We sell outdoor storage to householders whose wheeled bin stands in view of the street.
We need a bin storage shed for one 240 litre wheeled bin, which the buyer puts up at home.

1. The bin is 1,067 mm high, 576 mm wide and 720 mm deep over its rim and handle; its body tapers below. It must stand inside with everything shut.
2. It goes in and out at the front without being lifted. Any sill is 5 mm high at most.
3. It is filled from above while it stands in the shed. One hand opens the top, with 30 N at most, and the top then stays open by itself.
4. The front locks with a key. Locked, it takes a 50 N tug at its grip, or a 50 N push in its middle, without lasting damage. If it swings, it swings at least 150 degrees.
5. Shut, the shed fits a space 800 mm wide, 950 mm deep and 1,300 mm high, with everything that sticks out.
6. It weighs 25 kg at most, unpacked.
7. It ships flat, within a 1,200 x 800 mm pallet, and goes together with hand tools.
8. It stands on paving in rain and frost all year. It has at least 800 cm² of vents on three sides or more, and holds no standing water.
9. The shut top carries 200 N of snow or a parcel.
10. The owner can fix it to the paving against wind from any side.
11. We expect to sell 3,000 a year. It is a middle-priced product: cost matters, but it stands beside a front door and must not look cheap.

**Design reasoning**

## What the bin and the buyer fix

The bin sets the inside and the pallet sets the largest piece. That leaves 25 kg for about 3.8 m² of walls and top.

Three loads size the structure:
- **Parcel:** 200 N on the lid, at worst at the middle of its front edge.
- **Sideways push:** the empty shed, standing loose, tips at 216 N × 0.345 m / 1.1 m = 68 N at the top. The open front takes half, so each front corner sees 34 N × 1.075 m / 2 = 18 Nm.
- **Tug at the lock:** 50 N at the knob puts about 47 N on the catch, which is farther from the hinges.

## Choosing the shell and its openings

| Choice | Taken | Alternative | Why it loses |
|---|---|---|---|
| Shell | tube frame, thin sheet panels | 16 mm softwood boards | 3.8 m² × 8 kg/m² = 30 kg before any frame |
| Front | one hinged door | sliding door | bin width plus leaf width is at least 1,152 mm; we have 800 |
| Top | flat lid | roof pitched at 15 degrees | adds 775 × tan 15° = 208 mm, so 1,333 mm in all |
| Holding the lid | two gas springs | stay bar | needs the hand that holds the bag |
| Frame | welded top, loose posts | all welded | a box over a metre high does not ship flat |

The frame is 690 x 775 mm, of 25 mm square tube with a 0.8 mm wall. The lid's front rests on two pads near the ends of the front rail. If its rim sags through the 3 mm gap onto the rail's middle, the rail sees at most 200 × 665 / 4 = 33 Nm, or about 57 MPa.

## Keeping an open front square

Side and back panels brace their walls once they are screwed to the posts. The front has only its corners. Each corner of the top frame therefore carries a welded spigot, 20 mm square and 90 mm long, that slides into a post. Two M6 screws 50 mm apart clamp it, with 18 Nm / 0.05 m = 360 N at each. A threshold strip ties the front feet together. It is 1.5 mm thick, with ramped edges where the bin's foot slides.

The tube wall is about one thread pitch thick, so the threads are in rivet nuts.

## A thin door that shuts flat

The leaf is a 0.6 mm tray, 632 x 1,025 x 15 mm, with three channel braces. Braces stop it bowing but hardly stop it twisting, so it closes on two tabs, one above the lock and one below.

The hinge pins stand in front of the corner between post and door. One leaf lies on the post's front and the other on the door's edge, in a 5 mm gap that holds the 2 mm leaf and a 2.2 mm bolt head. The door swings 199 degrees, until its skin meets the post.

A quarter-turn cam lock swings a cranked tongue up behind the post. There it rides a ramped keeper, which draws the door in by up to 3 mm. The tongue is the weak link: 47 N × 42 mm across its square hole gives 175 MPa, and 304 stainless yields at about 210.

## A lid that one hand can work

The lid assembly weighs about 3.3 kg, with its centre 355 mm from the pin. The springs (50 N, 380 mm long, 150 mm stroke) lie on top of the side rails, above the bin. When shut, their line passes 11 mm above the pin, so they press the lid down.

- **To open:** (3.3 × 9.81 × 0.355 + 2 × 50 × 0.011) / 0.719 m = 18 N at the handle.
- **Open:** the springs reach full length at 80 degrees and hold the lid there. Closing starts at about 18 N.

A 2 mm stiffener on each side takes the spring's thrust to the hinge, so that it does not pass through the 0.5 mm skin.

## Pieces and how they are made

No panel justifies large dies at 3,000 sheds a year. Braces and spring brackets, at 9,000 and 12,000 a year, do justify a blanking die.

| Pieces | Material | Process, and what it asks |
|---|---|---|
| Posts, rails, spigots, sleeves | 304 stainless tube | sawn; drilled in a jig where there are holes; rails mitred and TIG welded |
| Side and back panels, lid | 0.5 mm galvanised sheet, bought painted | punched and folded; no welding, so the corners of the sides and lid lap and are riveted |
| Door | 0.6 mm, the same | the same |
| Braces | 0.6 mm painted galvanised sheet | blanked and folded; ears clear of the bends |
| Lid stiffeners | 2 mm galvanised sheet | laser cut, folded |
| Threshold, stops, keeper, backing plates | 1.5 mm 304 | laser cut; folded where needed; threshold edges ground |
| Tongue | 2.5 mm 304 | laser cut, two bends |
| Ground angles | 2 mm 304 | laser cut, one bend |
| Spring brackets | 2 mm 304 | blanked, folded, clinch nut pressed in |
| Handle | 8 mm 304 rod | bent, tapped, polished |

Hinges, lock, gas springs, foot plugs, lid pads and fasteners are bought. The door's hinges are ordered with their leaves reversed, to reach round the corner.

## Water

The base is open. Rain that gets into the posts leaves by a 5 mm hole in the back of each, just above its foot plug. Without the hole, water in the front posts could only seep out around the threshold's bolt sleeves. The plugs are solid, because a hollow one would keep up to 4 ml.

The bottom flanges of the panels and the door have lips that turn up, and would form shallow gutters that empty only at the corners. Each has three 6 mm drain holes.

## Putting it together

1. In the factory, weld the top frame, weld the ground angles to the rear posts, set the rivet nuts, rivet the hinges to post and rail, and complete the door and lid.
2. At home, lay the top frame on its back, slide the posts onto the spigots and clamp them.
3. Screw in the back panels, the side panels and the keeper, then bolt in the threshold.
4. Stand the shed up. Bolt on the lid, prop it open and fit the springs at full length.
5. Hang the door and try the lock.

## Check against the brief

1. **Bin fits: met.** There are 1,075 mm under the rails, 640 mm between the posts, and 724 mm from the lock's screw to the back flanges. Hanging or turning, the tongue leaves 711 mm and relies on the bin's taper.
2. **Sill: met,** 1.5 mm. Headroom over it is only 6.5 mm, so the bin must be slid through upright and tipped onto its wheels outside.
3. **Lid: met,** about 18 N each way, held at 80 degrees.
4. **Locked door: to be tested.** The tongue reaches 175 MPa and a brace about 125 MPa, but the thin skin around them needs a trial. The lock is keyed, and the swing is met at 199 degrees.
5. **Space: met,** 700 x 827 x 1,160 mm over bolts, knob, hinges and handle.
6. **Mass: met,** about 22 kg.
7. **Flat pack: met.** The longest piece is 1,075 mm and the widest, the top frame with its lid hinges, 783 mm. **Hand tools: met.** Hex keys and spanners fit everything at home; only the ground screws need a drill.
8. **Vents: met,** 24 slots with 998 cm² on three sides. **Standing water: missed.** Posts, panels and door drain, but the lid is flat. Before release it needs a fall, which has to be worked out together with the hinges, the springs' line and the gap under the rim. **Rain and frost: not shown.** The painted sheet's cut edges are bare; its zinc and paint have to be specified and tried in salt spray.
9. **200 N on the lid: to be tested.** The rail is safe; the lid's 0.5 mm skin and rim need a trial.
10. **Fixing to the paving: missed for wind from the sides and the front.** The threshold has two ground-screw holes, and an angle welded to each rear post has one, reached from inside with door and lid open. Held at the front alone, I estimate that the empty shed would tip forward at about 16 m/s. At 30 m/s from behind, about 700 Pa, each angle holds down about 140 N: 140 N × 14 mm, over 40 mm of its 2 mm foot, gives about 75 MPa. From the front, the same load on the threshold's 22 x 1.5 mm section gives about 240 MPa, and it yields at about 210. It must be thicker: 2 mm would bring about 135 MPa, and cost 0.5 mm of headroom. The angles lie 584 mm apart, outside the bin's 576 mm. A wall behind the shed must leave 30 mm for the lid to swing. The anchored shed no longer tips at 68 N: 16 m/s from the side, about 200 Pa, puts 200 × 0.775 × 1.1 / 4 × 1.075 / 2 = 23 Nm on each front corner, and at about 17 m/s the corners reach the 27 Nm at which they yield. They must be made strong enough for a storm: 30 m/s would put about 81 Nm on each, so the rail's wall, the spigot, its screws and the post's wall around them have to be worked out anew together.
11. **Cost: not costed;** the pieces have to be priced at 3,000 a year. **Looks: to be judged on a sample,** as flat 0.5 mm skins can ripple.

Weak spots, all still open:
- The door has no stay. Folded back against the post, its flange may take a set from about 13 N at the free edge, so a gust can bend it. It needs a stay that holds it open.
- The lid has no latch. A suction of about 60 Pa starts to lift it, and the springs can then throw it open at someone. Before release it needs a catch that the hand on the handle frees, within the 30 N allowed. At 200 Pa the catch already has about 38 N to hold at the lid's front edge; a magnet that lets go within those 30 N holds only about 11 N, so a mechanical one has to be worked out.
- A 90 N jerk on the handle against the open stop, five times the normal pull, may mark the lid's skin around the handle plate and stiffeners. A pull test must settle whether the plate has to grow.
- The rail's wall under a spigot should yield at about 27 Nm, against the 18 Nm load of the loose shed. That is to be tested, and is too little for the anchored one.

The model does not yet have the lid's fall and catch, the door's stay, the thicker threshold or the stronger front corners.

design.py (build123d, millimetres) builds the pieces and their assembly, and ends with product, the parts list, where each made piece names the folder of its shop programs. Its other words: bodies: what moves as one, the first standing still; joins: how the copies of a body hold; joints: a tree, each at 0 in the pose drawn; holds_by: the pair that keeps a setting, or hand, or load; stops: copies that meet at the end of a range; loops: pins that close a linkage; order: each copy with the way it comes from, and how far; show: about six seconds of the product at work; carries: the load of its use; yearly: how many are made in a year; spec: the ratings, loads, sizes and flows of such a product. Part 1 of 2:

FILE: design.py
"""Shed for one 240 litre wheelie bin: stainless tube frame, painted steel panels, a locking door and a lid on gas springs."""
from itertools import count
from math import acos, degrees, radians, tan

from build123d import *

# Frame
WIDTH, DEPTH, HEIGHT = 690, 775, 1125
TUBE = 25
WALL, TUBE_R = 0.8, 1.6
LID_RIM, LID_GAP = 22, 3
POST_TOP = HEIGHT - LID_RIM - LID_GAP - TUBE
RAIL_Z = POST_TOP + TUBE / 2
POST_X, POST_Y = (WIDTH - TUBE) / 2, (DEPTH - TUBE) / 2
OPENING = WIDTH - 2 * TUBE
SPIGOT, SPIGOT_WALL, SPIGOT_R, SPIGOT_L = 20, 1, 2, 90  # loose in the post, with room for a weld all round
SPIGOT_SCREWS = (-30, -80)  # they clamp the post's outer wall to the spigot
FOOT_T, FOOT_L = 1.5, 9  # foot plugs
DRAIN_D, DRAIN_Z = 5, 13  # a weep hole in the back of each post, just above its plug
BUMPER_X, BUMPER_IN = 280, 6.5  # rubber pads under the lid's front lip
SILL_T, SILL_W, SILL_H, SILL_BOLT_Z = 1.5, 22, 30, 17
SILL_EDGE, SILL_BEVEL, SILL_RAMP = 0.3, 15, 480  # both edges are ramps where the bin's foot slides over them
ANCHOR_X = 305  # holes in the threshold and the ground angles for the owner's 6 mm ground screws
ANGLE_T, ANGLE_FOOT, ANGLE_H, ANGLE_L = 2, 28, 30, 84  # ground angles, on the rear posts; they reach forward of the back panel, where a drill has room
SLEEVE_D, SLEEVE_WALL, SLEEVE_L = 10, 1.5, TUBE - WALL  # it keeps the threshold's bolt from crushing the post
STOP_T, STOP_LEG, STOP_H = 1.5, 9, 25
DOOR_STOPS = (955, 110)  # above and below the lock, so that the shut leaf cannot twist inward

# Fasteners, by metric size
CLEAR = {4: 4.5, 5: 5.5, 6: 6.6, 10: 10.5}
PITCH = {4: 0.7, 5: 0.8, 6: 1}
RIVNUT_D, RIVNUT_L, RIVNUT_HEAD_D, RIVNUT_HEAD = {5: 7, 6: 9}, {5: 10, 6: 12.5}, {5: 10, 6: 13}, {5: 1, 6: 1.5}  # knurled flat-head rivet nuts
RIVNUT_THREAD = {5: -2.6, 6: -3}  # where the thread begins, behind the part that has collapsed to a bulb
RIVET_D, RIVET_HOLE = 3.2, 3.3
HINGE_RIVET_D, HINGE_RIVET_HOLE = 4, 4.1
CLINCH_HOLE = 8.7  # M6 self-clinching nut

# Panels: trays with the skin's outside on z = 0
T, DOOR_T = 0.5, 0.6  # sheet, bent to a radius of one thickness
LAP_PLAY = 0.3  # between the lips or tabs that lap at each corner
LIP, LIP_RIVET, CORNER_R = 8, 4.7, 2
RELIEF = LIP + 1  # the ends of the last two folds are slit, so that the brake's punch passes between the lips
PANEL_DEEP, PANEL_SET_IN, PANEL_TOP = 22, 1, POST_TOP - 1
SCREW_DEEP = TUBE / 2 - PANEL_SET_IN
SLOT_W, SLOT_PITCH, SLOT_ROWS = 12, 102.5, 8
PANEL_DRAIN_D, PANEL_DRAINS = 6, (-200, 0, 200)  # in the bottom flanges, whose lips would hold water
POST_AND_NUT = TUBE + RIVNUT_HEAD[5]  # the flanges lie on the heads of the rivet nuts
SIDE_W, SIDE_H, SIDE_SLOT, SIDE_STAGGER = DEPTH - 2 * POST_AND_NUT, 1040, 380, 100
SIDE_Z, SIDE_SCREWS = PANEL_TOP - SIDE_H / 2, (-420, 0, 420)
BACK_W, BACK_H = WIDTH - 2 * POST_AND_NUT, 515
SEAM_Z, BACK_SCREWS = PANEL_TOP - BACK_H, (-BACK_H / 4, BACK_H / 4)
SEAM_BOLTS = (-305, -190, 0, 190, 305)

# Door: its +x edge carries the hinges
DOOR_W, DOOR_H, DOOR_DEEP, DOOR_SLOT, DOOR_STAGGER = 632, 1025, 15, 280, 88
HINGE_GAP, TOP_GAP, DOOR_OPEN = 5, 4, 152
DOOR_SWING = 199  # it swings until its skin meets the post's corner
DOOR_Z = POST_TOP - TOP_GAP - DOOR_H / 2
DOOR_HINGES = (-332.5, 332.5)
BRACES, BRACE_W, BRACE_DEEP, EAR_W = (-420, 0, 420), 26, 14, 19
BRACE_L, BRACE_OVER_EARS, EAR_HOLE = DOOR_W - 2 * (LIP + 1), DOOR_W - 2, 3.5

# Lock: the usual cam lock hole, 19 with flats 16 apart
LOCK_X, LOCK_Y = 35 - DOOR_W / 2, DOOR_H / 2 - 255
LOCK_D, LOCK_FLATS, LOCK_L, LOCK_TURN, LOCK_PLAY = 19, 16, 20, 90, 0.2
PEG_D, PEGS, KNOB_D, KNOB_OUT = 4, (-19, 19), 34, 42
ROSE_D, ROSE_T = 44, 3
PLATE_T, LOCK_PLATE_D = 1.5, 64  # plates spread the loads of lock and handle over the thin skin
CORE_D, SQUARE, LUG_R, LUG_ANGLE, LOCK_WASHER_T = 13, 8, 7, 40, 1.5
TONGUE_T, TONGUE_W, TONGUE_L, TONGUE_KNEE, TONGUE_SLOPE, TONGUE_PLAY = 2.5, 19, 55, 12, 50, 0.5
TONGUE_Z = LOCK_L + LOCK_PLAY + LOCK_WASHER_T

# Keeper: an angle behind the right panel's lip; its +x end is the lower one, and is ramped to draw the door shut
KEEPER_T, KEEPER_W, KEEPER_H, KEEPER_LOW = 1.5, 17, 11, 7.5
KEEPER_TOP, KEEPER_KNEE, KEEPER_END, KEEPER_HOLES, KEEPER_HEEL = -15, 10, 40, (-4, 28), 9
KEEPER_Z = DOOR_Z + LOCK_Y
TONGUE_CRANK = PLATE_T + POST_AND_NUT + T + KEEPER_H + TONGUE_PLAY - TONGUE_Z

# Hinges: stock butt hinges, 60 x 36 x 2; the pin lies along x
LEAF_T, LEAF_L, LEAF_W, LEAF_NOTCH, LEAF_CORNER = 2, 60, 18, 4.2, 2
LEAF_SCREWS, LEAF_HOLE = (-23, 0, 23), 11
PIN_D, PIN_HEAD_D, PIN_HEAD_H = 4, 6.5, 1.5
CURL_R, CURL_ANGLE, KNUCKLE_L, KNUCKLE_PLAY = 2.1, 290, 24, 0.3
KNUCKLE_R = CURL_R + LEAF_T
INNER_KNUCKLES = [(-KNUCKLE_L / 2, KNUCKLE_L / 2)]
OUTER_KNUCKLES = [(-LEAF_L / 2, -KNUCKLE_L / 2 - KNUCKLE_PLAY), (KNUCKLE_L / 2 + KNUCKLE_PLAY, LEAF_L / 2)]
HINGE_PLATE = (120, 11)  # it backs the door's flange at each hinge
DOOR_SCREW_DEEP = LEAF_HOLE - KNUCKLE_R
DOOR_AXIS = Vector(HINGE_GAP - OPENING / 2 - KNUCKLE_R, -DEPTH / 2 - KNUCKLE_R, DOOR_Z)
LID_AXIS = Vector(0, DEPTH / 2 + KNUCKLE_R, HEIGHT - LID_RIM - LID_GAP / 2)

# Lid: its +x edge is the rear
LID_HINGE = 297  # from the middle
LID_SCREW_DEEP = HEIGHT - LID_AXIS.Z - LEAF_HOLE
TAB_L, TAB_W = 17, 16  # corner tabs
TAB_RIVET = 10
LIP_BACK = 45  # the front and rear lips end short of the corners, so that the brake's punch reaches the side folds
NOTCH, NOTCH_LIP = 35, 3  # the side lips are notched where the rails' ball studs pass
HANDLE_D, HANDLE_SPAN, HANDLE_H, HANDLE_R, HANDLE_IN = 8, 96, 31, 12, 60
HANDLE_TAP, HANDLE_PLATE = 9, (120, 50)

# Stiffeners: each ties a gas spring to its hinge. The origin is the rear outer corner
RIB_T, RIB_L, RIB_W, RIB_LEG, RIB_FLANGE, RIB_PAD, RIB_TAPER = 2, 450, 24, 14, 19, 22, 60
RIB_X, RIB_Y = DEPTH / 2 - T, WIDTH / 2 - 2 * T
RIB_HINGE = LID_HINGE - RIB_Y
RIB_RIVETS = [(-15, -64), *[(-x, -11) for x in (15, 110, 270, 420, 442)]]

# Gas springs, 50 N, with DIN 71805 sockets on 10 mm ball studs. Shut, they lie on top of the side rails, past centre, and press the lid down
GAS_L, GAS_STROKE, GAS_TUBE, GAS_ROD, SOCKET_L = 380, 150, 15, 6, 25
GAS_MOUTH, GAS_GUIDE, BALL_D, BALL_OUT, STUD_L = 200, 12, 10, 11, 8
STUD_PLATE_T, STUD_PLATE_W, STUD_PLATE_H, STUD_FOOT, STUD_RIVET = 2, 20, 21, (50, 10), 19  # an angle for each stud
LID_STUD, RAIL_STUD, STUD_X, STUD_H = 385, 145, 332, 12  # ahead of the lid's axis, from the middle, and off the angle's foot
STUD_FOOT_Y = -STUD_PLATE_T - STUD_FOOT[1] / 2
LID_BALL = Vector(0, LID_AXIS.Y - LID_STUD, HEIGHT - T - RIB_T - STUD_H)
RAIL_BALL = Vector(0, LID_AXIS.Y - RAIL_STUD, POST_TOP + TUBE + STUD_H)
GAS_SHUT = (LID_BALL - RAIL_BALL).length
ARM, BASE = LID_BALL - LID_AXIS, RAIL_BALL - LID_AXIS
LID_OPEN = degrees(acos((ARM.length**2 + BASE.length**2 - GAS_L**2) / (2 * ARM.length * BASE.length))) + ARM.get_angle(BASE)

X, Y, Z = Vector(1, 0, 0), Vector(0, 1, 0), Vector(0, 0, 1)
SIDES = (-1, 1)
CORNERS = {"Front left post": (-1, -1), "Front right post": (1, -1), "Rear left post": (-1, 1), "Rear right post": (1, 1)}


def at(point, out, x=None):
    """The place at a point whose z axis points out."""
    return Plane(origin=point, x_dir=x, z_dir=out).location


def folded(points, t):
    """The section of a strip of thickness t along a centre line, bent to an inside radius of t."""
    with BuildSketch() as section:
        with BuildLine():
            FilletPolyline(points, radius=1.5 * t)
        trace(line_width=t)
    return section.sketch


def sector(inner, outer, start, angle):
    with BuildSketch() as ring:
        with BuildLine():
            CenterArc((0, 0), (inner + outer) / 2, start, angle)
        trace(line_width=outer - inner)
    return ring.sketch


def box_section(size, wall, r):
    with BuildSketch() as section:
        RectangleRounded(size, size, r)
        RectangleRounded(size - 2 * wall, size - 2 * wall, r - wall, mode=Mode.SUBTRACT)
    return section.sketch


# Holes in one wall of a tube: (point, outward normal, diameter)
def post_holes(sx, sy):
    def row(out, size, heights):
        return [(out * TUBE / 2 + Z * z, out, size) for z in heights]

    holes = row(-sy * Y, RIVNUT_D[5], [SIDE_Z + z for z in SIDE_SCREWS]) + row(sx * X, CLEAR[6], [POST_TOP + z for z in SPIGOT_SCREWS])
    holes += row(Y, DRAIN_D, [DRAIN_Z])
    if sy > 0:
        return holes + row(-sx * X, RIVNUT_D[5], [SEAM_Z + s * BACK_H / 2 + z for s in SIDES for z in BACK_SCREWS])
    holes += row(sx * X, CLEAR[6], [SILL_BOLT_Z]) + row(-sx * X, CLEAR[SLEEVE_D], [SILL_BOLT_Z])
    if sx > 0:
        return holes + row(Y, RIVNUT_D[5], [KEEPER_Z - x for x in KEEPER_HOLES])
    return holes + [(Vector(DOOR_AXIS.X - LEAF_HOLE + POST_X, -TUBE / 2, DOOR_Z + z + s), -Y, HINGE_RIVET_HOLE) for z in DOOR_HINGES for s in LEAF_SCREWS]


REAR_RAIL_HOLES = [(Vector(s * LID_HINGE + x, -TUBE / 2, LID_AXIS.Z - LEAF_HOLE - RAIL_Z), -Y, HINGE_RIVET_HOLE) for s in SIDES for x in LEAF_SCREWS]
SPIGOT_HOLES = [(Vector(SPIGOT / 2, 0, z), X, RIVNUT_D[6]) for z in SPIGOT_SCREWS]


def drilled(tube, holes):
    with BuildPart() as part:
        add(tube)
        for point, out, size in holes:
            with Locations(at(point, out)):
                Hole(size / 2, 2 * WALL)
    return part.part


def make_post(sx, sy):
    with BuildPart() as post:
        with BuildSketch(Plane.XY.offset(FOOT_T)):
            add(box_section(TUBE, WALL, TUBE_R))
        extrude(amount=POST_TOP - FOOT_T)
    return drilled(post.part, post_holes(sx, sy))


def make_rail(length, holes=()):
    """Along x, mitred, with its inner face toward +y."""
    with BuildPart() as rail:
        with BuildSketch(Plane.YZ):
            add(box_section(TUBE, WALL, TUBE_R))
        extrude(amount=length / 2, both=True)
        for s in SIDES:
            split(bisect_by=Plane((s * (length - TUBE) / 2, 0, 0), z_dir=(-s, -1, 0)))
    return drilled(rail.part, holes)


def make_spigot():
    with BuildPart() as spigot:
        with BuildSketch():
            add(box_section(SPIGOT, SPIGOT_WALL, SPIGOT_R))
        extrude(amount=-SPIGOT_L)
    return drilled(spigot.part, SPIGOT_HOLES)


def make_sleeve():
    with BuildPart() as sleeve:
        Cylinder(SLEEVE_D / 2, SLEEVE_L, align=(Align.CENTER, Align.CENTER, Align.MIN))
        Hole(SLEEVE_D / 2 - SLEEVE_WALL)
    return sleeve.part


def make_threshold():
    x, run = (OPENING - SILL_T) / 2, (SILL_T - SILL_EDGE) / tan(radians(SILL_BEVEL))
    with BuildPart() as sill:
        with BuildSketch(Plane.XZ):
            add(folded([(-x, SILL_H), (-x, SILL_T / 2), (x, SILL_T / 2), (x, SILL_H)], SILL_T))
        extrude(amount=SILL_W / 2, both=True)
        with BuildSketch(Plane.YZ):
            for s in SIDES:
                Polygon((s * SILL_W / 2, SILL_EDGE), (s * SILL_W / 2, SILL_T), (s * (SILL_W / 2 - run), SILL_T), align=None)
        extrude(amount=SILL_RAMP / 2, both=True, mode=Mode.SUBTRACT)
        with Locations(at((0, 0, SILL_BOLT_Z), X), (-ANCHOR_X, 0), (ANCHOR_X, 0)):
            Hole(CLEAR[6] / 2)
    return sill.part


def make_door_stop():
    with BuildPart() as stop:
        with BuildSketch(Plane.XZ):
            add(folded([(-STOP_LEG, STOP_T / 2), (-STOP_T / 2, STOP_T / 2), (-STOP_T / 2, STOP_LEG)], STOP_T))
        extrude(amount=STOP_H / 2, both=True)
    return stop.part


def make_ground_angle():
    """Its upright leg is welded to the post at x = 0, and its foot reaches to -x."""
    with BuildPart() as angle:
        with BuildSketch(Plane.XZ):
            add(folded([(-ANGLE_FOOT, ANGLE_T / 2), (-ANGLE_T / 2, ANGLE_T / 2), (-ANGLE_T / 2, ANGLE_H)], ANGLE_T))
        extrude(amount=ANGLE_L / 2, both=True)
        with Locations((ANCHOR_X - OPENING / 2, 0)):
            Hole(CLEAR[6] / 2)
    return angle.part


def flange(out, edge, length, top, t, lip):
    """Folded up at that edge of a skin, with or without a lip that turns inward."""
    end = [(edge - t / 2, top - t / 2), (edge - LIP, top - t / 2)] if lip else [(edge - t / 2, top)]
    with BuildPart() as part:
        with BuildSketch(Plane((0, 0, 0), x_dir=out, z_dir=out.cross(Z))):
            add(folded([(edge - 4 * t, t / 2), (edge - t / 2, t / 2), *end], t))
        extrude(amount=length / 2, both=True)
    return part.part


def tray(w, h, deep, t=T, x_lips=True, y_lips=SIDES):
    """A skin with four flanges. The lips of the y flanges lie under those of the x flanges."""
    bend = 2 * t
    with BuildPart() as part:
        Box(w - 2 * bend, h - 2 * bend, t, align=(Align.CENTER, Align.CENTER, Align.MIN))
        for s in SIDES:
            add(flange(s * X, w / 2, h - 2 * bend, deep, t, x_lips))
            add(flange(s * Y, h / 2, w - 2 * bend, deep - t - LAP_PLAY, t, s in y_lips))
        with Locations([(sx * (w - bend) / 2, sy * ((h - RELIEF) / 2 - bend), t) for sx, sy in CORNERS.values()]):
            Box(bend, RELIEF, bend, mode=Mode.SUBTRACT)
    return part.part


def slots(stagger):
    """The middles of the vent slots, from the top; the top one is shifted by stagger."""
    return [(stagger * (-1) ** row, ((SLOT_ROWS - 1) / 2 - row) * SLOT_PITCH) for row in range(SLOT_ROWS)]


def lip_corners(w, h):
    return [(sx * (w / 2 - LIP_RIVET), sy * (h / 2 - LIP_RIVET)) for sx in SIDES for sy in SIDES]


def make_side_panel(hand):
    with BuildPart() as panel:
        add(tray(SIDE_W, SIDE_H, PANEL_DEEP))
        with BuildSketch():
            with Locations(slots(hand * SIDE_STAGGER)):
                RectangleRounded(SIDE_SLOT, SLOT_W, CORNER_R)
        extrude(amount=T, mode=Mode.SUBTRACT)
        with Locations([at((x, -SIDE_H / 2, SCREW_DEEP), -Y) for x in PANEL_DRAINS]):
            Hole(PANEL_DRAIN_D / 2, 2 * T)
        with Locations([at((0, y, SCREW_DEEP), X) for y in SIDE_SCREWS]):
            Hole(CLEAR[5] / 2)
        if hand > 0:
            with Locations([at((SIDE_W / 2, KEEPER_Z - x - SIDE_Z, SCREW_DEEP), X) for x in KEEPER_HOLES]):
                Hole(CLEAR[5] / 2, 2 * T)
        with Locations([(x, y, PANEL_DEEP) for x, y in lip_corners(SIDE_W, SIDE_H)]):
            Hole(RIVET_HOLE / 2, 3 * T)
    return panel.part


def make_back_panel():
    """The seam is at -y; the lower panel is the upper one turned round."""
    with BuildPart() as panel:
        add(tray(BACK_W, BACK_H, PANEL_DEEP, x_lips=False, y_lips=[1]))
        with Locations([at((x, BACK_H / 2, SCREW_DEEP), Y) for x in PANEL_DRAINS]):  # the lower panel's bottom
            Hole(PANEL_DRAIN_D / 2, 2 * T)
        with Locations([at((0, y, SCREW_DEEP), X) for y in BACK_SCREWS]):
            Hole(CLEAR[5] / 2)
        with Locations([at((x, -BACK_H / 2, SCREW_DEEP), -Y) for x in SEAM_BOLTS]):
            Hole(CLEAR[5] / 2, 2 * T)
    return panel.part


BRACE_RIVETS = [(s * (DOOR_W / 2 - LIP_RIVET), y) for y in BRACES for s in SIDES]


def make_door():
    with BuildPart() as door:
        add(tray(DOOR_W, DOOR_H, DOOR_DEEP, DOOR_T))
        with BuildSketch():
            with Locations((LOCK_X, LOCK_Y)):
                Circle((LOCK_D + LOCK_PLAY) / 2)
                Rectangle(LOCK_FLATS + LOCK_PLAY, 2 * LOCK_D, mode=Mode.INTERSECT)
            with Locations([(LOCK_X, LOCK_Y + y) for y in PEGS]):
                Circle(CLEAR[PEG_D] / 2)
            with Locations(slots(-DOOR_STAGGER)):
                RectangleRounded(DOOR_SLOT, SLOT_W, CORNER_R)
        extrude(amount=DOOR_T, mode=Mode.SUBTRACT)
        with Locations([at((x, -DOOR_H / 2, DOOR_DEEP / 2), -Y) for x in PANEL_DRAINS]):
            Hole(PANEL_DRAIN_D / 2, 2 * DOOR_T)
        with Locations([at((DOOR_W / 2, y + s, DOOR_SCREW_DEEP), X) for y in DOOR_HINGES for s in LEAF_SCREWS]):
            Hole(CLEAR[4] / 2, 2 * DOOR_T)
        with Locations([(x, y, DOOR_DEEP) for x, y in lip_corners(DOOR_W, DOOR_H) + BRACE_RIVETS]):
            Hole(RIVET_HOLE / 2, 3 * DOOR_T)
    return door.part


def make_brace():
    y = (BRACE_W - DOOR_T) / 2
    with BuildPart() as brace:
        with BuildSketch(Plane.YZ):
            add(folded([(-y, BRACE_DEEP), (-y, DOOR_T / 2), (y, DOOR_T / 2), (y, BRACE_DEEP)], DOOR_T))
        extrude(amount=BRACE_L / 2, both=True)
        with BuildSketch():
            RectangleRounded(BRACE_OVER_EARS, EAR_W, CORNER_R)
        extrude(amount=DOOR_T)
        with Locations([(s * (DOOR_W / 2 - LIP_RIVET), 0) for s in SIDES]):
            Hole(EAR_HOLE / 2)
    return brace.part


def on_lid(points):
    """Points of a stiffener, on both sides of the lid."""
    return [(RIB_X + x, s * (RIB_Y + y)) for s in SIDES for x, y in points]


HANDLE_HOLES = [(HANDLE_IN - DEPTH / 2, s * HANDLE_SPAN / 2) for s in SIDES]
STUD_RIVETS = [(LID_BALL.Y + s * STUD_RIVET - RIB_X, STUD_X + STUD_FOOT_Y - RIB_Y) for s in SIDES]
TAB_RIVETS = [(Vector(sx * DEPTH / 2, sy * (WIDTH / 2 - TAB_RIVET), LID_RIM / 2), sx * X) for sx, sy in CORNERS.values()]

def make_lid():
    bend, x, y = 2 * T, DEPTH / 2 - 1.5 * T - LAP_PLAY, (WIDTH - T) / 2
    with BuildPart() as lid:
        Box(DEPTH - 2 * bend, WIDTH - 2 * bend, T, align=(Align.CENTER, Align.CENTER, Align.MIN))
        for s in SIDES:
            add(flange(s * X, DEPTH / 2, WIDTH - 2 * bend, LID_RIM - bend, T, False))
            add(flange(s * X, DEPTH / 2, WIDTH - 2 * LIP_BACK, LID_RIM, T, True))
            add(flange(s * Y, WIDTH / 2, 2 * x - 3 * T, LID_RIM, T, True))
        with BuildSketch(Plane.XY.offset(LID_RIM / 2)):  # corner tabs, behind the front and rear rims
            for sx, sy in CORNERS.values():
                add(folded([(sx * (x - TAB_L), sy * y), (sx * x, sy * y), (sx * x, sy * (WIDTH / 2 - TAB_L))], T))
        extrude(amount=TAB_W / 2, both=True)
        with Locations([(RAIL_BALL.Y, s * (WIDTH / 2 - LIP), LID_RIM) for s in SIDES]):
            Box(NOTCH, 2 * (LIP - NOTCH_LIP), 2 * bend, mode=Mode.SUBTRACT)
        with Locations([at(*rivet) for rivet in TAB_RIVETS]):
            Hole(RIVET_HOLE / 2, 3 * T)
        with Locations([at((DEPTH / 2, s * LID_HINGE + y, LID_SCREW_DEEP), X) for s in SIDES for y in LEAF_SCREWS]):
            Hole(CLEAR[4] / 2, 2 * T)
        with Locations(HANDLE_HOLES):
            Hole(CLEAR[4] / 2, 2 * T)
        with Locations(on_lid(RIB_RIVETS + STUD_RIVETS)):
            Hole(RIVET_HOLE / 2, 2 * T)
    return lid.part


def make_stiffener(hand):
    """An angle along the lid's side; its rear end widens, and is folded down behind the hinge."""
    bend, inner = 2 * RIB_T, RIB_HINGE - LEAF_L / 2
    with BuildPart() as rib:
        with BuildSketch():
            Polygon((-bend, -bend), (-RIB_L, -bend), (-RIB_L, -RIB_W), (-RIB_TAPER, -RIB_W), (-RIB_PAD, inner), (-bend, inner), align=None)
        extrude(amount=RIB_T)
        with Locations((-(RIB_L + bend) / 2, 0)):
            add(flange(Y, 0, RIB_L - bend, RIB_LEG, RIB_T, False))
        with Locations((0, RIB_HINGE)):
            add(flange(X, 0, LEAF_L, RIB_FLANGE, RIB_T, False))
        with Locations(RIB_RIVETS + STUD_RIVETS):
            Hole(RIVET_HOLE / 2)
        with Locations([at((0, RIB_HINGE + y, LID_SCREW_DEEP - T), X) for y in LEAF_SCREWS]):
            Hole(CLEAR[4] / 2, 2 * RIB_T)
    return rib.part if hand > 0 else mirror(rib.part, Plane.XZ)


def make_handle():
    x = HANDLE_SPAN / 2
    with BuildPart() as handle:
        with BuildLine(Plane.XZ):
            FilletPolyline([(-x, 0), (-x, HANDLE_H), (x, HANDLE_H), (x, 0)], radius=HANDLE_R)
        with BuildSketch(Plane((-x, 0, 0))):
            Circle(HANDLE_D / 2)
        sweep()
        with Locations([(s * x, 0) for s in SIDES]):
            Hole(4 / 2, HANDLE_TAP)  # M4
    return handle.part


def make_plate(size, t, m, holes):
    with BuildPart() as plate:
        with BuildSketch():
            RectangleRounded(*size, CORNER_R)
            with Locations([(x, 0) for x in holes]):
                Circle(CLEAR[m] / 2, mode=Mode.SUBTRACT)
        extrude(amount=t)
    return plate.part


def make_handle_plate():
    return make_plate(HANDLE_PLATE, PLATE_T, 4, [s * HANDLE_SPAN / 2 for s in SIDES])


def make_hinge_plate():
    return make_plate(HINGE_PLATE, PLATE_T, 4, LEAF_SCREWS)

def make_stud_plate():
    """The stud's collar bears on y = 0, and its nut is pressed in from +y."""
    with BuildPart() as plate:
        with BuildSketch():
            with Locations((0, STUD_FOOT_Y)):
                RectangleRounded(*STUD_FOOT, CORNER_R)
        extrude(amount=STUD_PLATE_T)
        add(flange(Y, STUD_PLATE_T, STUD_PLATE_W, STUD_PLATE_H, STUD_PLATE_T, False))
        fillet(plate.edges().filter_by(Axis.Y).group_by(Axis.Z)[-1], CORNER_R)
        with Locations([(s * STUD_RIVET, STUD_FOOT_Y) for s in SIDES]):
            Hole(RIVET_HOLE / 2)
        with Locations(at((0, 0, STUD_H), Y)):
            Hole(CLINCH_HOLE / 2)
    return plate.part


def make_keeper():
    with BuildPart() as keeper:
        with BuildSketch(Plane.YZ.offset(KEEPER_TOP)):
            add(folded([(-KEEPER_W, KEEPER_T / 2), (-KEEPER_T / 2, KEEPER_T / 2), (-KEEPER_T / 2, KEEPER_H)], KEEPER_T))
        extrude(amount=KEEPER_END - KEEPER_TOP)
        with BuildSketch(Plane.XZ):
            Polygon((KEEPER_KNEE, KEEPER_H), (KEEPER_END, KEEPER_LOW), (KEEPER_END, KEEPER_H), align=None)
        extrude(amount=KEEPER_T, mode=Mode.SUBTRACT)
        with Locations([(x, -KEEPER_HEEL) for x in KEEPER_HOLES]):
            Hole(CLEAR[5] / 2)
    return keeper.part


def make_lock_plate():
    with BuildPart() as plate:
        with BuildSketch():
            Circle(LOCK_PLATE_D / 2)
            Circle((LOCK_D + 2 * LOCK_PLAY) / 2, mode=Mode.SUBTRACT)
            with Locations([(0, y) for y in PEGS]):
                Circle(CLEAR[PEG_D] / 2, mode=Mode.SUBTRACT)
        extrude(amount=PLATE_T)
    return plate.part


def make_tongue():
    """It reaches to -y and is cranked away from the door."""
    foot = TONGUE_KNEE + TONGUE_CRANK / tan(radians(TONGUE_SLOPE))
    low, high = TONGUE_T / 2, TONGUE_T / 2 + TONGUE_CRANK
    with BuildPart() as tongue:
        with BuildSketch(Plane.YZ):
            add(folded([(0, low), (-TONGUE_KNEE, low), (-foot, high), (-TONGUE_L, high)], TONGUE_T))
        extrude(amount=TONGUE_W / 2, both=True)
        fillet(tongue.edges().filter_by(Axis.Z).group_by(Axis.Y)[0], CORNER_R)
        with BuildSketch():
            SlotCenterPoint((0, -TONGUE_W / 2), (0, 0), TONGUE_W)
            split(bisect_by=Plane.ZX)
        extrude(amount=TONGUE_T)
        Box(SQUARE + LOCK_PLAY, SQUARE + LOCK_PLAY, 2 * TONGUE_T, mode=Mode.SUBTRACT)
    return tongue.part


# Bought parts: the lock's wafers and keys, and the gas springs' seals, are left out
def turned(profile):
    """A round piece from its half section, (radius, z)."""
    with BuildPart() as part:
        with BuildSketch(Plane.XZ):
            Polygon(*profile, align=None)
        revolve(axis=Axis.Z)
    return part.part


def make_leaf(knuckles):
    """The plate reaches to -y; it is fixed with its face at z = -KNUCKLE_R."""
    with BuildPart() as leaf:
        with BuildSketch(Plane.XY.offset(-KNUCKLE_R)) as plate:
            with Locations((0, -LEAF_NOTCH)):
                Rectangle(LEAF_L, LEAF_W - LEAF_NOTCH, align=(Align.CENTER, Align.MAX))
            chamfer(plate.vertices().group_by(Axis.Y)[0], LEAF_CORNER)
            for start, end in knuckles:
                with Locations((start, 0)):
                    Rectangle(end - start, LEAF_NOTCH, align=(Align.MIN, Align.MAX))
            with Locations([(x, -LEAF_HOLE) for x in LEAF_SCREWS]):
                Circle(CLEAR[4] / 2, mode=Mode.SUBTRACT)
        extrude(amount=LEAF_T)
        for start, end in knuckles:
            with BuildSketch(Plane.YZ.offset(start)):
                add(sector(CURL_R, KNUCKLE_R, -90, CURL_ANGLE))
            extrude(amount=end - start)
    return leaf.part


def make_hinge_pin():
    with BuildPart() as pin:
        Cylinder(PIN_D / 2, LEAF_L)
        with Locations([(0, 0, s * (LEAF_L + PIN_HEAD_H) / 2) for s in SIDES]):
            Cylinder(PIN_HEAD_D / 2, PIN_HEAD_H)
    return pin.part


def make_lock_housing():
    with BuildPart() as housing:
        with BuildSketch():
            Circle(LOCK_D / 2)
        extrude(amount=LOCK_L)
        with BuildSketch(Plane.XY.offset(LOCK_L)):  # stop lug
            add(sector(LUG_R, LOCK_D / 2 - 0.5, 90 - LUG_ANGLE / 2, LUG_ANGLE))
        extrude(amount=LOCK_WASHER_T)
        Box(LOCK_FLATS, 2 * LOCK_D, 3 * LOCK_L, mode=Mode.INTERSECT)
        Cone(ROSE_D / 2 - 2, ROSE_D / 2, ROSE_T, align=(Align.CENTER, Align.CENTER, Align.MAX))
        with BuildSketch():
            with Locations([(0, y) for y in PEGS]):
                Circle(PEG_D / 2)
        extrude(amount=4)
        Hole((CORE_D + 0.1) / 2)
    return housing.part


def make_lock_knob():
    shoulder, face, end = LOCK_L + LOCK_PLAY, -ROSE_T - LOCK_PLAY, TONGUE_Z + TONGUE_T - LOCK_PLAY
    with BuildPart() as knob:
        with BuildSketch(Plane.XZ):
            with BuildLine():
                neck = Polyline((9, -KNOB_OUT), (0, -KNOB_OUT), (0, shoulder), (CORE_D / 2, shoulder), (CORE_D / 2, face), (9, face), (9, -16))
                ThreePointArc(neck @ 1, (KNOB_D / 2, -29), neck @ 0)
            make_face()
        revolve(axis=Axis.Z)
        with BuildSketch(Plane.XY.offset(shoulder)):
            Rectangle(SQUARE, SQUARE)
        extrude(amount=end - shoulder)
        with Locations((0, 0, end)):
            Hole(5 / 2, 10)  # M5
        with Locations((0, 0, -KNOB_OUT)):
            Box(2, 8, 12, mode=Mode.SUBTRACT)  # keyway
    return knob.part


def make_stop_washer():
    with BuildPart() as washer:
        with BuildSketch():
            Circle(LUG_R - LOCK_PLAY)
            add(sector(LUG_R - 1, LOCK_D / 2 - 0.5, 90 + LUG_ANGLE / 2 + LOCK_TURN, 360 - LUG_ANGLE - LOCK_TURN))
            Rectangle(SQUARE + 0.1, SQUARE + 0.1, mode=Mode.SUBTRACT)
        extrude(amount=LOCK_WASHER_T)
    return washer.part


def make_washer(bore, outside, t):
    return turned([(bore / 2, 0), (outside / 2, 0), (outside / 2, t), (bore / 2, t)])


def make_nut(m, flats, h):
    with BuildPart() as nut:
        with BuildSketch():
            RegularPolygon(flats / 2, 6, major_radius=False)
        extrude(amount=h)
        add(turned([(m / 2, 0), (flats / 2, 0), (flats, h / 2), (flats / 2, h), (m / 2, h)]), mode=Mode.INTERSECT)
    return nut.part


def make_lock_nut(m, flats, h, over_insert):
    with BuildPart() as nut:
        add(make_nut(m, flats, h))
        add(turned([(m / 2, h), (0.47 * flats, h), (0.4 * flats, over_insert), (m / 2, over_insert)]))
    return nut.part


def make_screw(m, length, head_d, head_h, cross=False):
    """A round head with a hexagon socket or a cross recess."""
    with BuildPart() as screw:
        with BuildSketch(Plane.XZ):
            with BuildLine():
                shank = Polyline((0.3 * m, head_h), (0, head_h), (0, -length), (m / 2, -length), (m / 2, 0), (head_d / 2, 0), (head_d / 2, 0.4))
                RadiusArc(shank @ 1, shank @ 0, -0.6 * head_d)
            make_face()
        revolve(axis=Axis.Z)
        with BuildSketch(Plane.XY.offset(head_h)):
            if cross:
                with PolarLocations(0, 2, angular_range=180):
                    Rectangle(m, m / 5)
            else:
                RegularPolygon(0.29 * m, 6)
        extrude(amount=-head_h / 2, mode=Mode.SUBTRACT)
    return screw.part


def make_rivet(grip, d=RIVET_D):
    """A sealed blind rivet, as set."""
    r, bulb, bore = d / 2, 0.7 * d, 0.28 * d
    return turned([(bore, 1), (bulb, 0.8), (d, 0.3), (d, 0), (r, 0), (r, -grip), (bulb, -grip), (bulb, -grip - 1.4), (r, -grip - 3), (0, -grip - 3), (0, -grip), (bore, -grip)])


def make_rivet_nut(m, wall):
    """As set: the bulb lies behind the tube's wall, and what is screwed on bears on the head. The knurl is left out"""
    r, end, bore, head, top = RIVNUT_D[m] / 2, -RIVNUT_L[m], m / 2 + 0.3, RIVNUT_HEAD_D[m] / 2, RIVNUT_HEAD[m]
    return turned([(m / 2, RIVNUT_THREAD[m]), (bore, RIVNUT_THREAD[m]), (bore, top), (head, top), (head, 0), (r, 0),
                   (r, -wall), (r + 1, -wall), (r + 1, RIVNUT_THREAD[m] + 0.5), (r, RIVNUT_THREAD[m]), (r, end), (m / 2, end)])


def make_foot_plug():
    with BuildPart() as plug:
        with BuildSketch():
            RectangleRounded(TUBE, TUBE, TUBE_R)
        extrude(amount=FOOT_T)
        with BuildSketch(Plane.XY.offset(FOOT_T)):
            RectangleRounded(TUBE - 2 * WALL, TUBE - 2 * WALL, 2)  # solid, so that it holds no water; its ribs, 24 across, are drawn squeezed flat
        extrude(amount=FOOT_L)
    return plug.part


def make_ball_stud():
    with BuildPart() as stud:
        add(make_nut(1, 10, 3))  # collar, for a 10 mm spanner
        add(turned([(0, -STUD_L), (3, -STUD_L), (3, BALL_OUT), (0, BALL_OUT)]))
        with Locations((0, 0, BALL_OUT)):
            Sphere(BALL_D / 2)
    return stud.part


def with_socket(shaft):
    """One half of a gas spring: the ball's centre is the origin, the shaft runs along z and the socket opens to +x."""
    with BuildPart() as half:
        add(shaft)
        Sphere(GAS_TUBE / 2)
        Cylinder(5, SOCKET_L, align=(Align.CENTER, Align.CENTER, Align.MIN))
        Sphere(BALL_D / 2 + 0.05, mode=Mode.SUBTRACT)
        Cylinder(BALL_D / 2 - 0.4, GAS_TUBE, rotation=(0, 90, 0), align=(Align.CENTER, Align.CENTER, Align.MIN), mode=Mode.SUBTRACT)
    return half.part


def make_gas_tube():
    r, guide, head = GAS_TUBE / 2, GAS_ROD / 2 + 0.05, GAS_MOUTH - GAS_GUIDE
    floor = head - GAS_STROKE - 6
    return with_socket(turned([(0, SOCKET_L), (r, SOCKET_L), (r, GAS_MOUTH), (guide, GAS_MOUTH), (guide, head), (r - 1, head), (r - 1, floor), (0, floor)]))


def make_gas_rod():
    r, piston = GAS_ROD / 2, GAS_L - GAS_MOUTH + GAS_GUIDE
    return with_socket(turned([(0, SOCKET_L), (r, SOCKET_L), (r, piston), (GAS_TUBE / 2 - 1.05, piston), (GAS_TUBE / 2 - 1.05, piston + 6), (0, piston + 6)]))


# Places
def named(kind, groups):
    """Numbers the copies of one piece through all its groups: {group: {name: place}}."""
    number = count(1)
    return {group: {f"{kind}-{next(number)}": place for place in places} for group, places in groups.items()}


def every(groups):
    return [place for group in groups.values() for place in group.values()]


def leaf_at(point, out, along):
    return at(point, out, out.cross(along))


def on_leaves(leaves, z=-CURL_R, turn=0):
    return [leaf * Pos(x, -LEAF_HOLE, z) * Rot(turn, 0, 0) for leaf in leaves for x in LEAF_SCREWS]


def nut_places(place, holes, m):
    return [place * at(point, out) for point, out, size in holes if size == RIVNUT_D[m]]


FLIP = Rot(180, 0, 0)
posts = {name: Pos(sx * POST_X, sy * POST_Y) for name, (sx, sy) in CORNERS.items()}
front_rail, rear_rail = Pos(0, -POST_Y, RAIL_Z), at((0, POST_Y, RAIL_Z), Z, -X)
side_rails = [at((s * POST_X, 0, RAIL_Z), Z, s * Y) for s in SIDES]
spigots = [at((sx * (WIDTH / 2 - WALL - RIVNUT_HEAD[6] - SPIGOT / 2), sy * POST_Y, POST_TOP), Z, sx * X) for sx, sy in CORNERS.values()]
left, right = [at((s * (WIDTH / 2 - PANEL_SET_IN), 0, SIDE_Z), -s * X, -s * Y) for s in SIDES]
backs = [at((0, DEPTH / 2 - PANEL_SET_IN, SEAM_Z + s * BACK_H / 2), -Y, s * X) for s in SIDES]
swing = Pos(DOOR_AXIS) * Rot(0, 0, -DOOR_OPEN)
door = swing * at((KNUCKLE_R + DOOR_W / 2, KNUCKLE_R, 0), Y, -X)
lock = door * Pos(LOCK_X, LOCK_Y, -PLATE_T)
lid = at((0, 0, HEIGHT), -Z, Y)
keeper = at((POST_X - KEEPER_HEEL, T - SIDE_W / 2, KEEPER_Z), Y, -Z)
outer_leaves = [leaf_at(DOOR_AXIS + Z * z, -Y, -X) for z in DOOR_HINGES] + [leaf_at(LID_AXIS + s * X * LID_HINGE, Y, -Z) for s in SIDES]
inner_leaves = [swing * leaf_at(Z * z, -X, Y) for z in DOOR_HINGES] + [leaf_at(LID_AXIS + s * X * LID_HINGE, Y, Z) for s in SIDES]
pins = [leaf * Rot(0, -90, 0) for leaf in outer_leaves]
hinge_plates = [leaf * Pos(0, -LEAF_HOLE, -KNUCKLE_R - DOOR_T) * FLIP for leaf in inner_leaves[:2]]
gas_x = [s * X * (STUD_X - BALL_OUT) for s in SIDES]
gas_way = (LID_BALL - RAIL_BALL).normalized()
stud_plates = [leaf_at(ball + s * X * STUD_X - up * STUD_H, up, -s * X) for s in SIDES for ball, up in ((RAIL_BALL, Z), (LID_BALL, -Z))]
studs = [plate * at((0, 0, STUD_H), -Y) for plate in stud_plates]
stud_nuts = [plate * at((0, STUD_PLATE_T, STUD_H), Y) for plate in stud_plates]
sill_washers = [at((s * WIDTH / 2, -POST_Y, SILL_BOLT_Z), s * X) for s in SIDES]
sill_bolts = [washer * Pos(0, 0, 1.6) for washer in sill_washers]
sleeves = [washer * FLIP * Pos(0, 0, WALL) for washer in sill_washers]
sill_nuts = [washer * FLIP * Pos(0, 0, TUBE + SILL_T) for washer in sill_washers]
handle_screws = [lid * Pos(x, y, T + PLATE_T) for x, y in HANDLE_HOLES]
seam_bolts = [at((x, POST_Y, SEAM_Z + T), Z) for x in SEAM_BOLTS]
seam_nuts = [bolt * FLIP * Pos(0, 0, 2 * T) for bolt in seam_bolts]

rivet_nuts = {5: named("Rivet nut M5", {f"{name}-1": nut_places(posts[name], post_holes(*corner), 5) for name, corner in CORNERS.items()}),
              6: named("Rivet nut M6", {f"Spigot-{n}": nut_places(place, SPIGOT_HOLES, 6) for n, place in enumerate(spigots, 1)})}
rivets = named("Rivet", {
    "Left panel-1": [left * Pos(x, y, PANEL_DEEP) for x, y in lip_corners(SIDE_W, SIDE_H)],
    "Right panel-1": [right * Pos(x, y, PANEL_DEEP) for x, y in lip_corners(SIDE_W, SIDE_H)],
    "Lid-1": [lid * at(*rivet) for rivet in TAB_RIVETS]})
door_rivets = named("Door rivet", {"Door-1": [door * Pos(x, y, DOOR_DEEP) for x, y in lip_corners(DOOR_W, DOOR_H)]})
brace_rivets = named("Brace rivet", {"Door-1": [door * Pos(x, y, DOOR_DEEP + DOOR_T) for x, y in BRACE_RIVETS]})
rib_rivets = named("Stiffener rivet", {"Lid-1": [lid * Pos(x, y) * FLIP for x, y in on_lid(RIB_RIVETS)]})
stud_rivets = named("Stud plate rivet", {"Lid-1": [lid * Pos(x, y) * FLIP for x, y in on_lid(STUD_RIVETS)]})
hinge_rivets = named("Hinge rivet", {"Front left post-1": on_leaves(outer_leaves[:2]), "Rear rail-1": on_leaves(outer_leaves[2:])})
spigot_screws = [nut * Pos(0, 0, RIVNUT_HEAD[6] + WALL) for nut in every(rivet_nuts[6])]
screws = named("Panel screw", {
    "back": [back * at((s * (BACK_W / 2 - T), y, SCREW_DEEP), -s * X) for back in backs for s in SIDES for y in BACK_SCREWS],
    "sides": [at((sx * POST_X, sy * (SIDE_W / 2 - T), SIDE_Z + z), -sy * Y) for z in SIDE_SCREWS for sx, sy in CORNERS.values()],
    "keeper": [keeper * Pos(x, -KEEPER_HEEL, KEEPER_T) for x in KEEPER_HOLES]})
hinge_bolts = named("Hinge bolt", {"door": on_leaves(inner_leaves[:2]), "lid": on_leaves(inner_leaves[2:])})
hinge_nuts = named("Hinge nut", {"door": on_leaves(inner_leaves[:2], -KNUCKLE_R - DOOR_T - PLATE_T, 180),
                                 "lid": on_leaves(inner_leaves[2:], -KNUCKLE_R - T - RIB_T, 180)})

if __name__ == "__main__":
    spigot, plug, brace, side_rail, back_panel = make_spigot(), make_foot_plug(), make_brace(), make_rail(DEPTH), make_back_panel()
    outer_leaf, inner_leaf, pin, hinge_plate = make_leaf(OUTER_KNUCKLES), make_leaf(INNER_KNUCKLES), make_hinge_pin(), make_hinge_plate()
    gas_tube, gas_rod, stud, stud_plate = make_gas_tube(), make_gas_rod(), make_ball_stud(), make_stud_plate()
    rivet, door_rivet, brace_rivet = make_rivet(2 * T + LAP_PLAY), make_rivet(2 * DOOR_T + LAP_PLAY), make_rivet(2 * DOOR_T)
    rib_rivet, stud_rivet, hinge_rivet = make_rivet(T + RIB_T), make_rivet(T + RIB_T + STUD_PLATE_T), make_rivet(LEAF_T + WALL, HINGE_RIVET_D)

    rivet_nut = {5: make_rivet_nut(5, WALL), 6: make_rivet_nut(6, SPIGOT_WALL)}
    screw4 = {length: make_screw(4, length, 7.6, 2.2) for length in (8, 12)}
    screw5 = {length: make_screw(5, length, 9.5, 2.75) for length in (8, 12)}
    screw6 = {length: make_screw(6, length, 10.5, 3.3) for length in (16, 35)}
    washer6, sleeve, door_stop, ground_angle = make_washer(6.4, 12, 1.6), make_sleeve(), make_door_stop(), make_ground_angle()
    nut4, nut5, nut6 = make_lock_nut(4, 7, 3.2, 5), make_nut(5, 8, 4.7), make_nut(6, 10, 5.2)
    clinch_nut = turned([(3, -0.9), (CLINCH_HOLE / 2, -0.9), (CLINCH_HOLE / 2, 0), (5.5, 0), (5.5, 4), (3, 4)])
    bumper = turned([(0, 0), (5, 0), (4.2, -LID_GAP), (0, -LID_GAP)])
    assembly = Compound(children=[
        posts["Front left post"] * make_post(-1, -1),  # Front left post-1
        posts["Front right post"] * make_post(1, -1),  # Front right post-1
        posts["Rear left post"] * make_post(-1, 1),  # Rear left post-1
        posts["Rear right post"] * make_post(1, 1),  # Rear right post-1
        *[place * plug for place in posts.values()],  # Foot plug
        front_rail * make_rail(WIDTH),  # Front rail-1
        rear_rail * make_rail(WIDTH, REAR_RAIL_HOLES),  # Rear rail-1
        *[place * side_rail for place in side_rails],  # Side rail
        *[place * spigot for place in spigots],  # Spigot
        *[Pos(s * BUMPER_X, BUMPER_IN - DEPTH / 2, POST_TOP + TUBE) * FLIP * bumper for s in SIDES],  # Bumper
        Pos(0, -POST_Y) * make_threshold(),  # Threshold-1
        *[at((OPENING / 2, DOOR_DEEP - DEPTH / 2, z), Y, X) * door_stop for z in DOOR_STOPS],  # Door stop
        *[at((s * OPENING / 2, (DEPTH - ANGLE_L) / 2, 0), Z, s * X) * ground_angle for s in SIDES],  # Ground angle
        keeper * make_keeper(),  # Keeper-1
        left * make_side_panel(-1),  # Left panel-1
        right * make_side_panel(1),  # Right panel-1
        *[place * back_panel for place in backs],  # Back panel
        door * make_door(),  # Door-1
        *[door * Pos(0, y, DOOR_DEEP + DOOR_T) * FLIP * brace for y in BRACES],  # Brace
        *[place * hinge_plate for place in hinge_plates],  # Hinge plate
        lock * make_lock_plate(),  # Lock plate-1
        lock * make_lock_housing(),  # Lock housing-1
        lock * make_lock_knob(),  # Lock knob-1
        lock * Pos(0, 0, PLATE_T + DOOR_T) * make_washer(LOCK_D + LOCK_PLAY, 31, LOCK_WASHER_T),  # Lock washer-1
        lock * Pos(0, 0, PLATE_T + DOOR_T + LOCK_WASHER_T) * make_nut(LOCK_D, 23, 5),  # Lock nut-1
        lock * Pos(0, 0, LOCK_L + LOCK_PLAY) * make_stop_washer(),  # Stop washer-1
        lock * Pos(0, 0, TONGUE_Z) * make_tongue(),  # Tongue-1
        lock * Pos(0, 0, TONGUE_Z + TONGUE_T) * make_washer(5.3, 15, 1.2),  # Tongue washer-1
        lock * Pos(0, 0, TONGUE_Z + TONGUE_T + 1.2) * make_screw(5, 8, 9.5, 3.7, cross=True),  # Tongue screw-1
        lid * make_lid(),  # Lid-1
        lid * Pos(RIB_X, -RIB_Y, T) * make_stiffener(-1),  # Left stiffener-1

        lid * Pos(RIB_X, RIB_Y, T) * make_stiffener(1),  # Right stiffener-1
        Pos(0, HANDLE_IN - DEPTH / 2, HEIGHT) * make_handle(),  # Handle-1
        at((0, HANDLE_IN - DEPTH / 2, HEIGHT - T), -Z, X) * make_handle_plate(),  # Handle plate-1
        *[place * screw4[8] for place in handle_screws],  # Handle screw
        *[place * outer_leaf for place in outer_leaves],  # Outer leaf
        *[place * inner_leaf for place in inner_leaves],  # Inner leaf
        *[place * pin for place in pins],  # Hinge pin
        *[at(LID_BALL + x, -gas_way, x) * gas_tube for x in gas_x],  # Gas spring tube
        *[at(RAIL_BALL + x, gas_way, x) * gas_rod for x in gas_x],  # Gas spring rod
        *[place * stud_plate for place in stud_plates],  # Stud plate
        *[place * stud for place in studs],  # Ball stud
        *[place * clinch_nut for place in stud_nuts],  # Stud nut
        *[place * sleeve for place in sleeves],  # Sleeve
        *[place * washer6 for place in sill_washers],  # Threshold washer
        *[place * screw6[35] for place in sill_bolts],  # Threshold bolt
        *[place * nut6 for place in sill_nuts],  # Threshold nut
        *[place * screw6[16] for place in spigot_screws],  # Spigot screw
        *[place * rivet_nut[5] for place in every(rivet_nuts[5])],  # Rivet nut M5
        *[place * rivet_nut[6] for place in every(rivet_nuts[6])],  # Rivet nut M6
        *[place * rivet for place in every(rivets)],  # Rivet
        *[place * door_rivet for place in every(door_rivets)],  # Door rivet
        *[place * brace_rivet for place in every(brace_rivets)],  # Brace rivet
        *[place * rib_rivet for place in every(rib_rivets)],  # Stiffener rivet
        *[place * stud_rivet for place in every(stud_rivets)],  # Stud plate rivet
        *[place * hinge_rivet for place in every(hinge_rivets)],  # Hinge rivet
        *[place * screw5[12] for place in every(screws)],  # Panel screw
        *[place * screw5[8] for place in seam_bolts],  # Seam bolt
        *[place * nut5 for place in seam_nuts],  # Seam nut
        *[place * screw4[12] for place in every(hinge_bolts)],  # Hinge bolt
        *[place * nut4 for place in every(hinge_nuts)],  # Hinge nut
    ])


def copies(kind, *numbers):
    return [f"{kind}-{n}" for n in numbers]


def put(names, way=None, travel=40):
    return {"put": names} if way is None else {"put": names, "from": way, "travel": travel}


def drive(group, travel=20):
    """Steps that fit fasteners along their own axes, one step for each direction."""
    ways = {}
    for name, place in group.items():
        ways.setdefault(tuple(round(c, 6) + 0 for c in place.z_axis.direction), []).append(name)
    return [put(names, way, travel) for way, names in ways.items()]


def into_tray(group):
    """Fasteners inside a tray are brought in past its lip, then run home."""
    return [{"put": [name], "path": [25 * place.z_axis.direction, -X * place.position.X / 2]} for name, place in group.items()]


def fit(kind, places, travel=20):
    return drive(named(kind, {0: places})[0], travel)


def rivet_on(tube, way, *numbers):
    """Hinges are riveted to a tube by their outer leaves."""
    return [*[put([f"Outer leaf-{n}", f"Inner leaf-{n}", f"Hinge pin-{n}"], way) for n in numbers], *drive(hinge_rivets[tube])]


def made(name, material="stainless steel 304", finish="stainless steel", **more):
    return {name: {"folder": name.lower().replace(" ", "_"), "material": material, "finish": finish, **more}}


def bought(name, what, **more):
    return {name: {"bought": what, "finish": "stainless steel", "material": "stainless steel 304", **more}}


def thread(m, start, end, male=False):
    return [{"male": male, "d": m, "pitch": PITCH.get(m, 1), "from": start, "to": end}]


def bought_rivet_nut(m):
    return bought(f"Rivet nut M{m}", f"blind rivet nut M{m}, flat head, knurled body", set=True, threads=thread(m, (0, 0, RIVNUT_THREAD[m]), (0, 0, -RIVNUT_L[m])))


# Skins and braces are folded from coil that is bought painted, blue on its face and grey on its back, and get no coat afterwards; only its base grade is named
GALVANISED, BLUE, GREY = "galvanised steel DX51D", "#5aa6dc paint", "#a5a39b paint"
LOCK = {"what": "keyed knob cam lock, 19 mm, quarter turn", "finish": "chrome", "material": "zinc"}
GAS = {"what": "gas spring 6/15, 50 N, 380 long, stroke 150, with M6 x 8 ball studs", "material": "steel C45"}
# The door's hinges reach round the post's corner, so their maker pins the same leaves with the backs on opposite sides
HINGE = "stainless butt hinge 60 x 36 x 2, riveted 4 mm pin; two plain for the lid, two reverse-assembled for the door"
door_in = door.z_axis.direction

product = {
    "name": "Single wheelie bin shed",
    "yearly": 3000,
    "pieces": {
        **made("Front left post"), **made("Front right post"), **made("Rear left post"), **made("Rear right post"),
        **made("Front rail"), **made("Rear rail"), **made("Side rail"), **made("Threshold"), **made("Door stop"), **made("Ground angle"), **made("Tongue"),
        **made("Spigot"), **made("Sleeve"), **made("Lock plate"), **made("Handle plate"), **made("Stud plate"), **made("Hinge plate"), **made("Keeper"),
        **made("Left panel", GALVANISED, BLUE, inside=GREY), **made("Right panel", GALVANISED, BLUE, inside=GREY),
        **made("Back panel", GALVANISED, BLUE, inside=GREY), **made("Door", GALVANISED, BLUE, inside=GREY),
        **made("Lid", GALVANISED, BLUE, inside=GREY), **made("Brace", GALVANISED, GREY), **made("Handle", finish="polished stainless steel"),
        **made("Left stiffener", GALVANISED, "zinc steel"), **made("Right stiffener", GALVANISED, "zinc steel"),
        **bought("Outer leaf", HINGE), **bought("Inner leaf", HINGE), **bought("Hinge pin", HINGE),
        **bought("Lock housing", **LOCK, threads=thread(LOCK_D, (0, 0, 0), (0, 0, LOCK_L), male=True)),
        **bought("Lock knob", **LOCK, threads=thread(5, (0, 0, TONGUE_Z + TONGUE_T - LOCK_PLAY), (0, 0, TONGUE_Z - 8))),
        **bought("Lock nut", "cam lock nut M19x1", threads=thread(LOCK_D, (0, 0, 0), (0, 0, 5))),
        **bought("Lock washer", "cam lock washer 19 x 31 x 1.5"), **bought("Stop washer", "cam lock stop washer, 90 degrees"),
        **bought("Tongue washer", "large washer 5.3 x 15 x 1.2 (ISO 7093)"),
        **bought("Tongue screw", "pan head screw M5 x 8 with locking patch (DIN 267-28)", threads=thread(5, (0, 0, 0), (0, 0, -8), male=True)),
        **bought("Handle screw", "button head screw M4 x 8 with locking patch (DIN 267-28)", threads=thread(4, (0, 0, 0), (0, 0, -8), male=True)),
        **bought("Gas spring tube", **GAS, finish="black paint", grams=80), **bought("Gas spring rod", **GAS, finish="chrome", grams=50),
        **bought("Ball stud", **GAS, finish="zinc steel", grams=8, threads=thread(6, (0, 0, 0), (0, 0, -STUD_L), male=True)),  # with a thread-locking patch
        **bought("Foot plug", "solid ribbed non-slip plug for 25 x 25 tube", finish="grey rubber", material="rubber EPDM"), "Bumper": {"bought": "FOOT 10x3"},
        **bought("Rivet", "sealed blind rivet ISO 16585 3.2 x 6, set on 1.3", set=True),
        **bought("Door rivet", "sealed blind rivet ISO 16585 3.2 x 6, set on 1.5", set=True),
        **bought("Brace rivet", "sealed blind rivet ISO 16585 3.2 x 6, set on 1.2", set=True),
        **bought("Stiffener rivet", "sealed blind rivet ISO 16585 3.2 x 8", set=True),
        **bought("Stud plate rivet", "sealed blind rivet ISO 16585 3.2 x 10", set=True),
        **bought("Hinge rivet", "sealed blind rivet ISO 16585 4 x 8", set=True),
        **bought_rivet_nut(5), **bought_rivet_nut(6), **bought("Spigot screw", "ISO7380 M6x16"),
        **bought("Panel screw", "ISO7380 M5x12"), **bought("Seam bolt", "ISO7380 M5x8"), **bought("Seam nut", "ISO4032 M5"),
        **bought("Hinge bolt", "ISO7380 M4x12"), **bought("Hinge nut", "ISO10511 M4"),
        **bought("Stud nut", "CLINCH M6", material="stainless steel 420"),
        **bought("Threshold bolt", "ISO7380 M6x35"), **bought("Threshold washer", "ISO7089 M6"), **bought("Threshold nut", "ISO4032 M6")},
    "bodies": {
        "frame": ["Front left post-1"],
        "door": ["Door-1", *copies("Brace", 1, 2, 3), *copies("Inner leaf", 1, 2), "Lock plate-1", "Lock housing-1", "Lock washer-1", "Lock nut-1",
                 *copies("Hinge plate", 1, 2), *door_rivets["Door-1"], *brace_rivets["Door-1"], *hinge_bolts["door"], *hinge_nuts["door"]],
        "knob": ["Lock knob-1", "Stop washer-1", "Tongue-1", "Tongue washer-1", "Tongue screw-1"],
        "lid": ["Lid-1", "Handle-1", "Left stiffener-1", "Right stiffener-1", *copies("Inner leaf", 3, 4), *copies("Ball stud", 2, 4), *copies("Stud nut", 2, 4),
                *copies("Stud plate", 2, 4), "Handle plate-1", *copies("Handle screw", 1, 2),
                *rivets["Lid-1"], *rib_rivets["Lid-1"], *stud_rivets["Lid-1"], *hinge_bolts["lid"], *hinge_nuts["lid"]],
        **{f"{half} {n}": [f"Gas spring {half}-{n}"] for n in (1, 2) for half in ("rod", "tube")}},
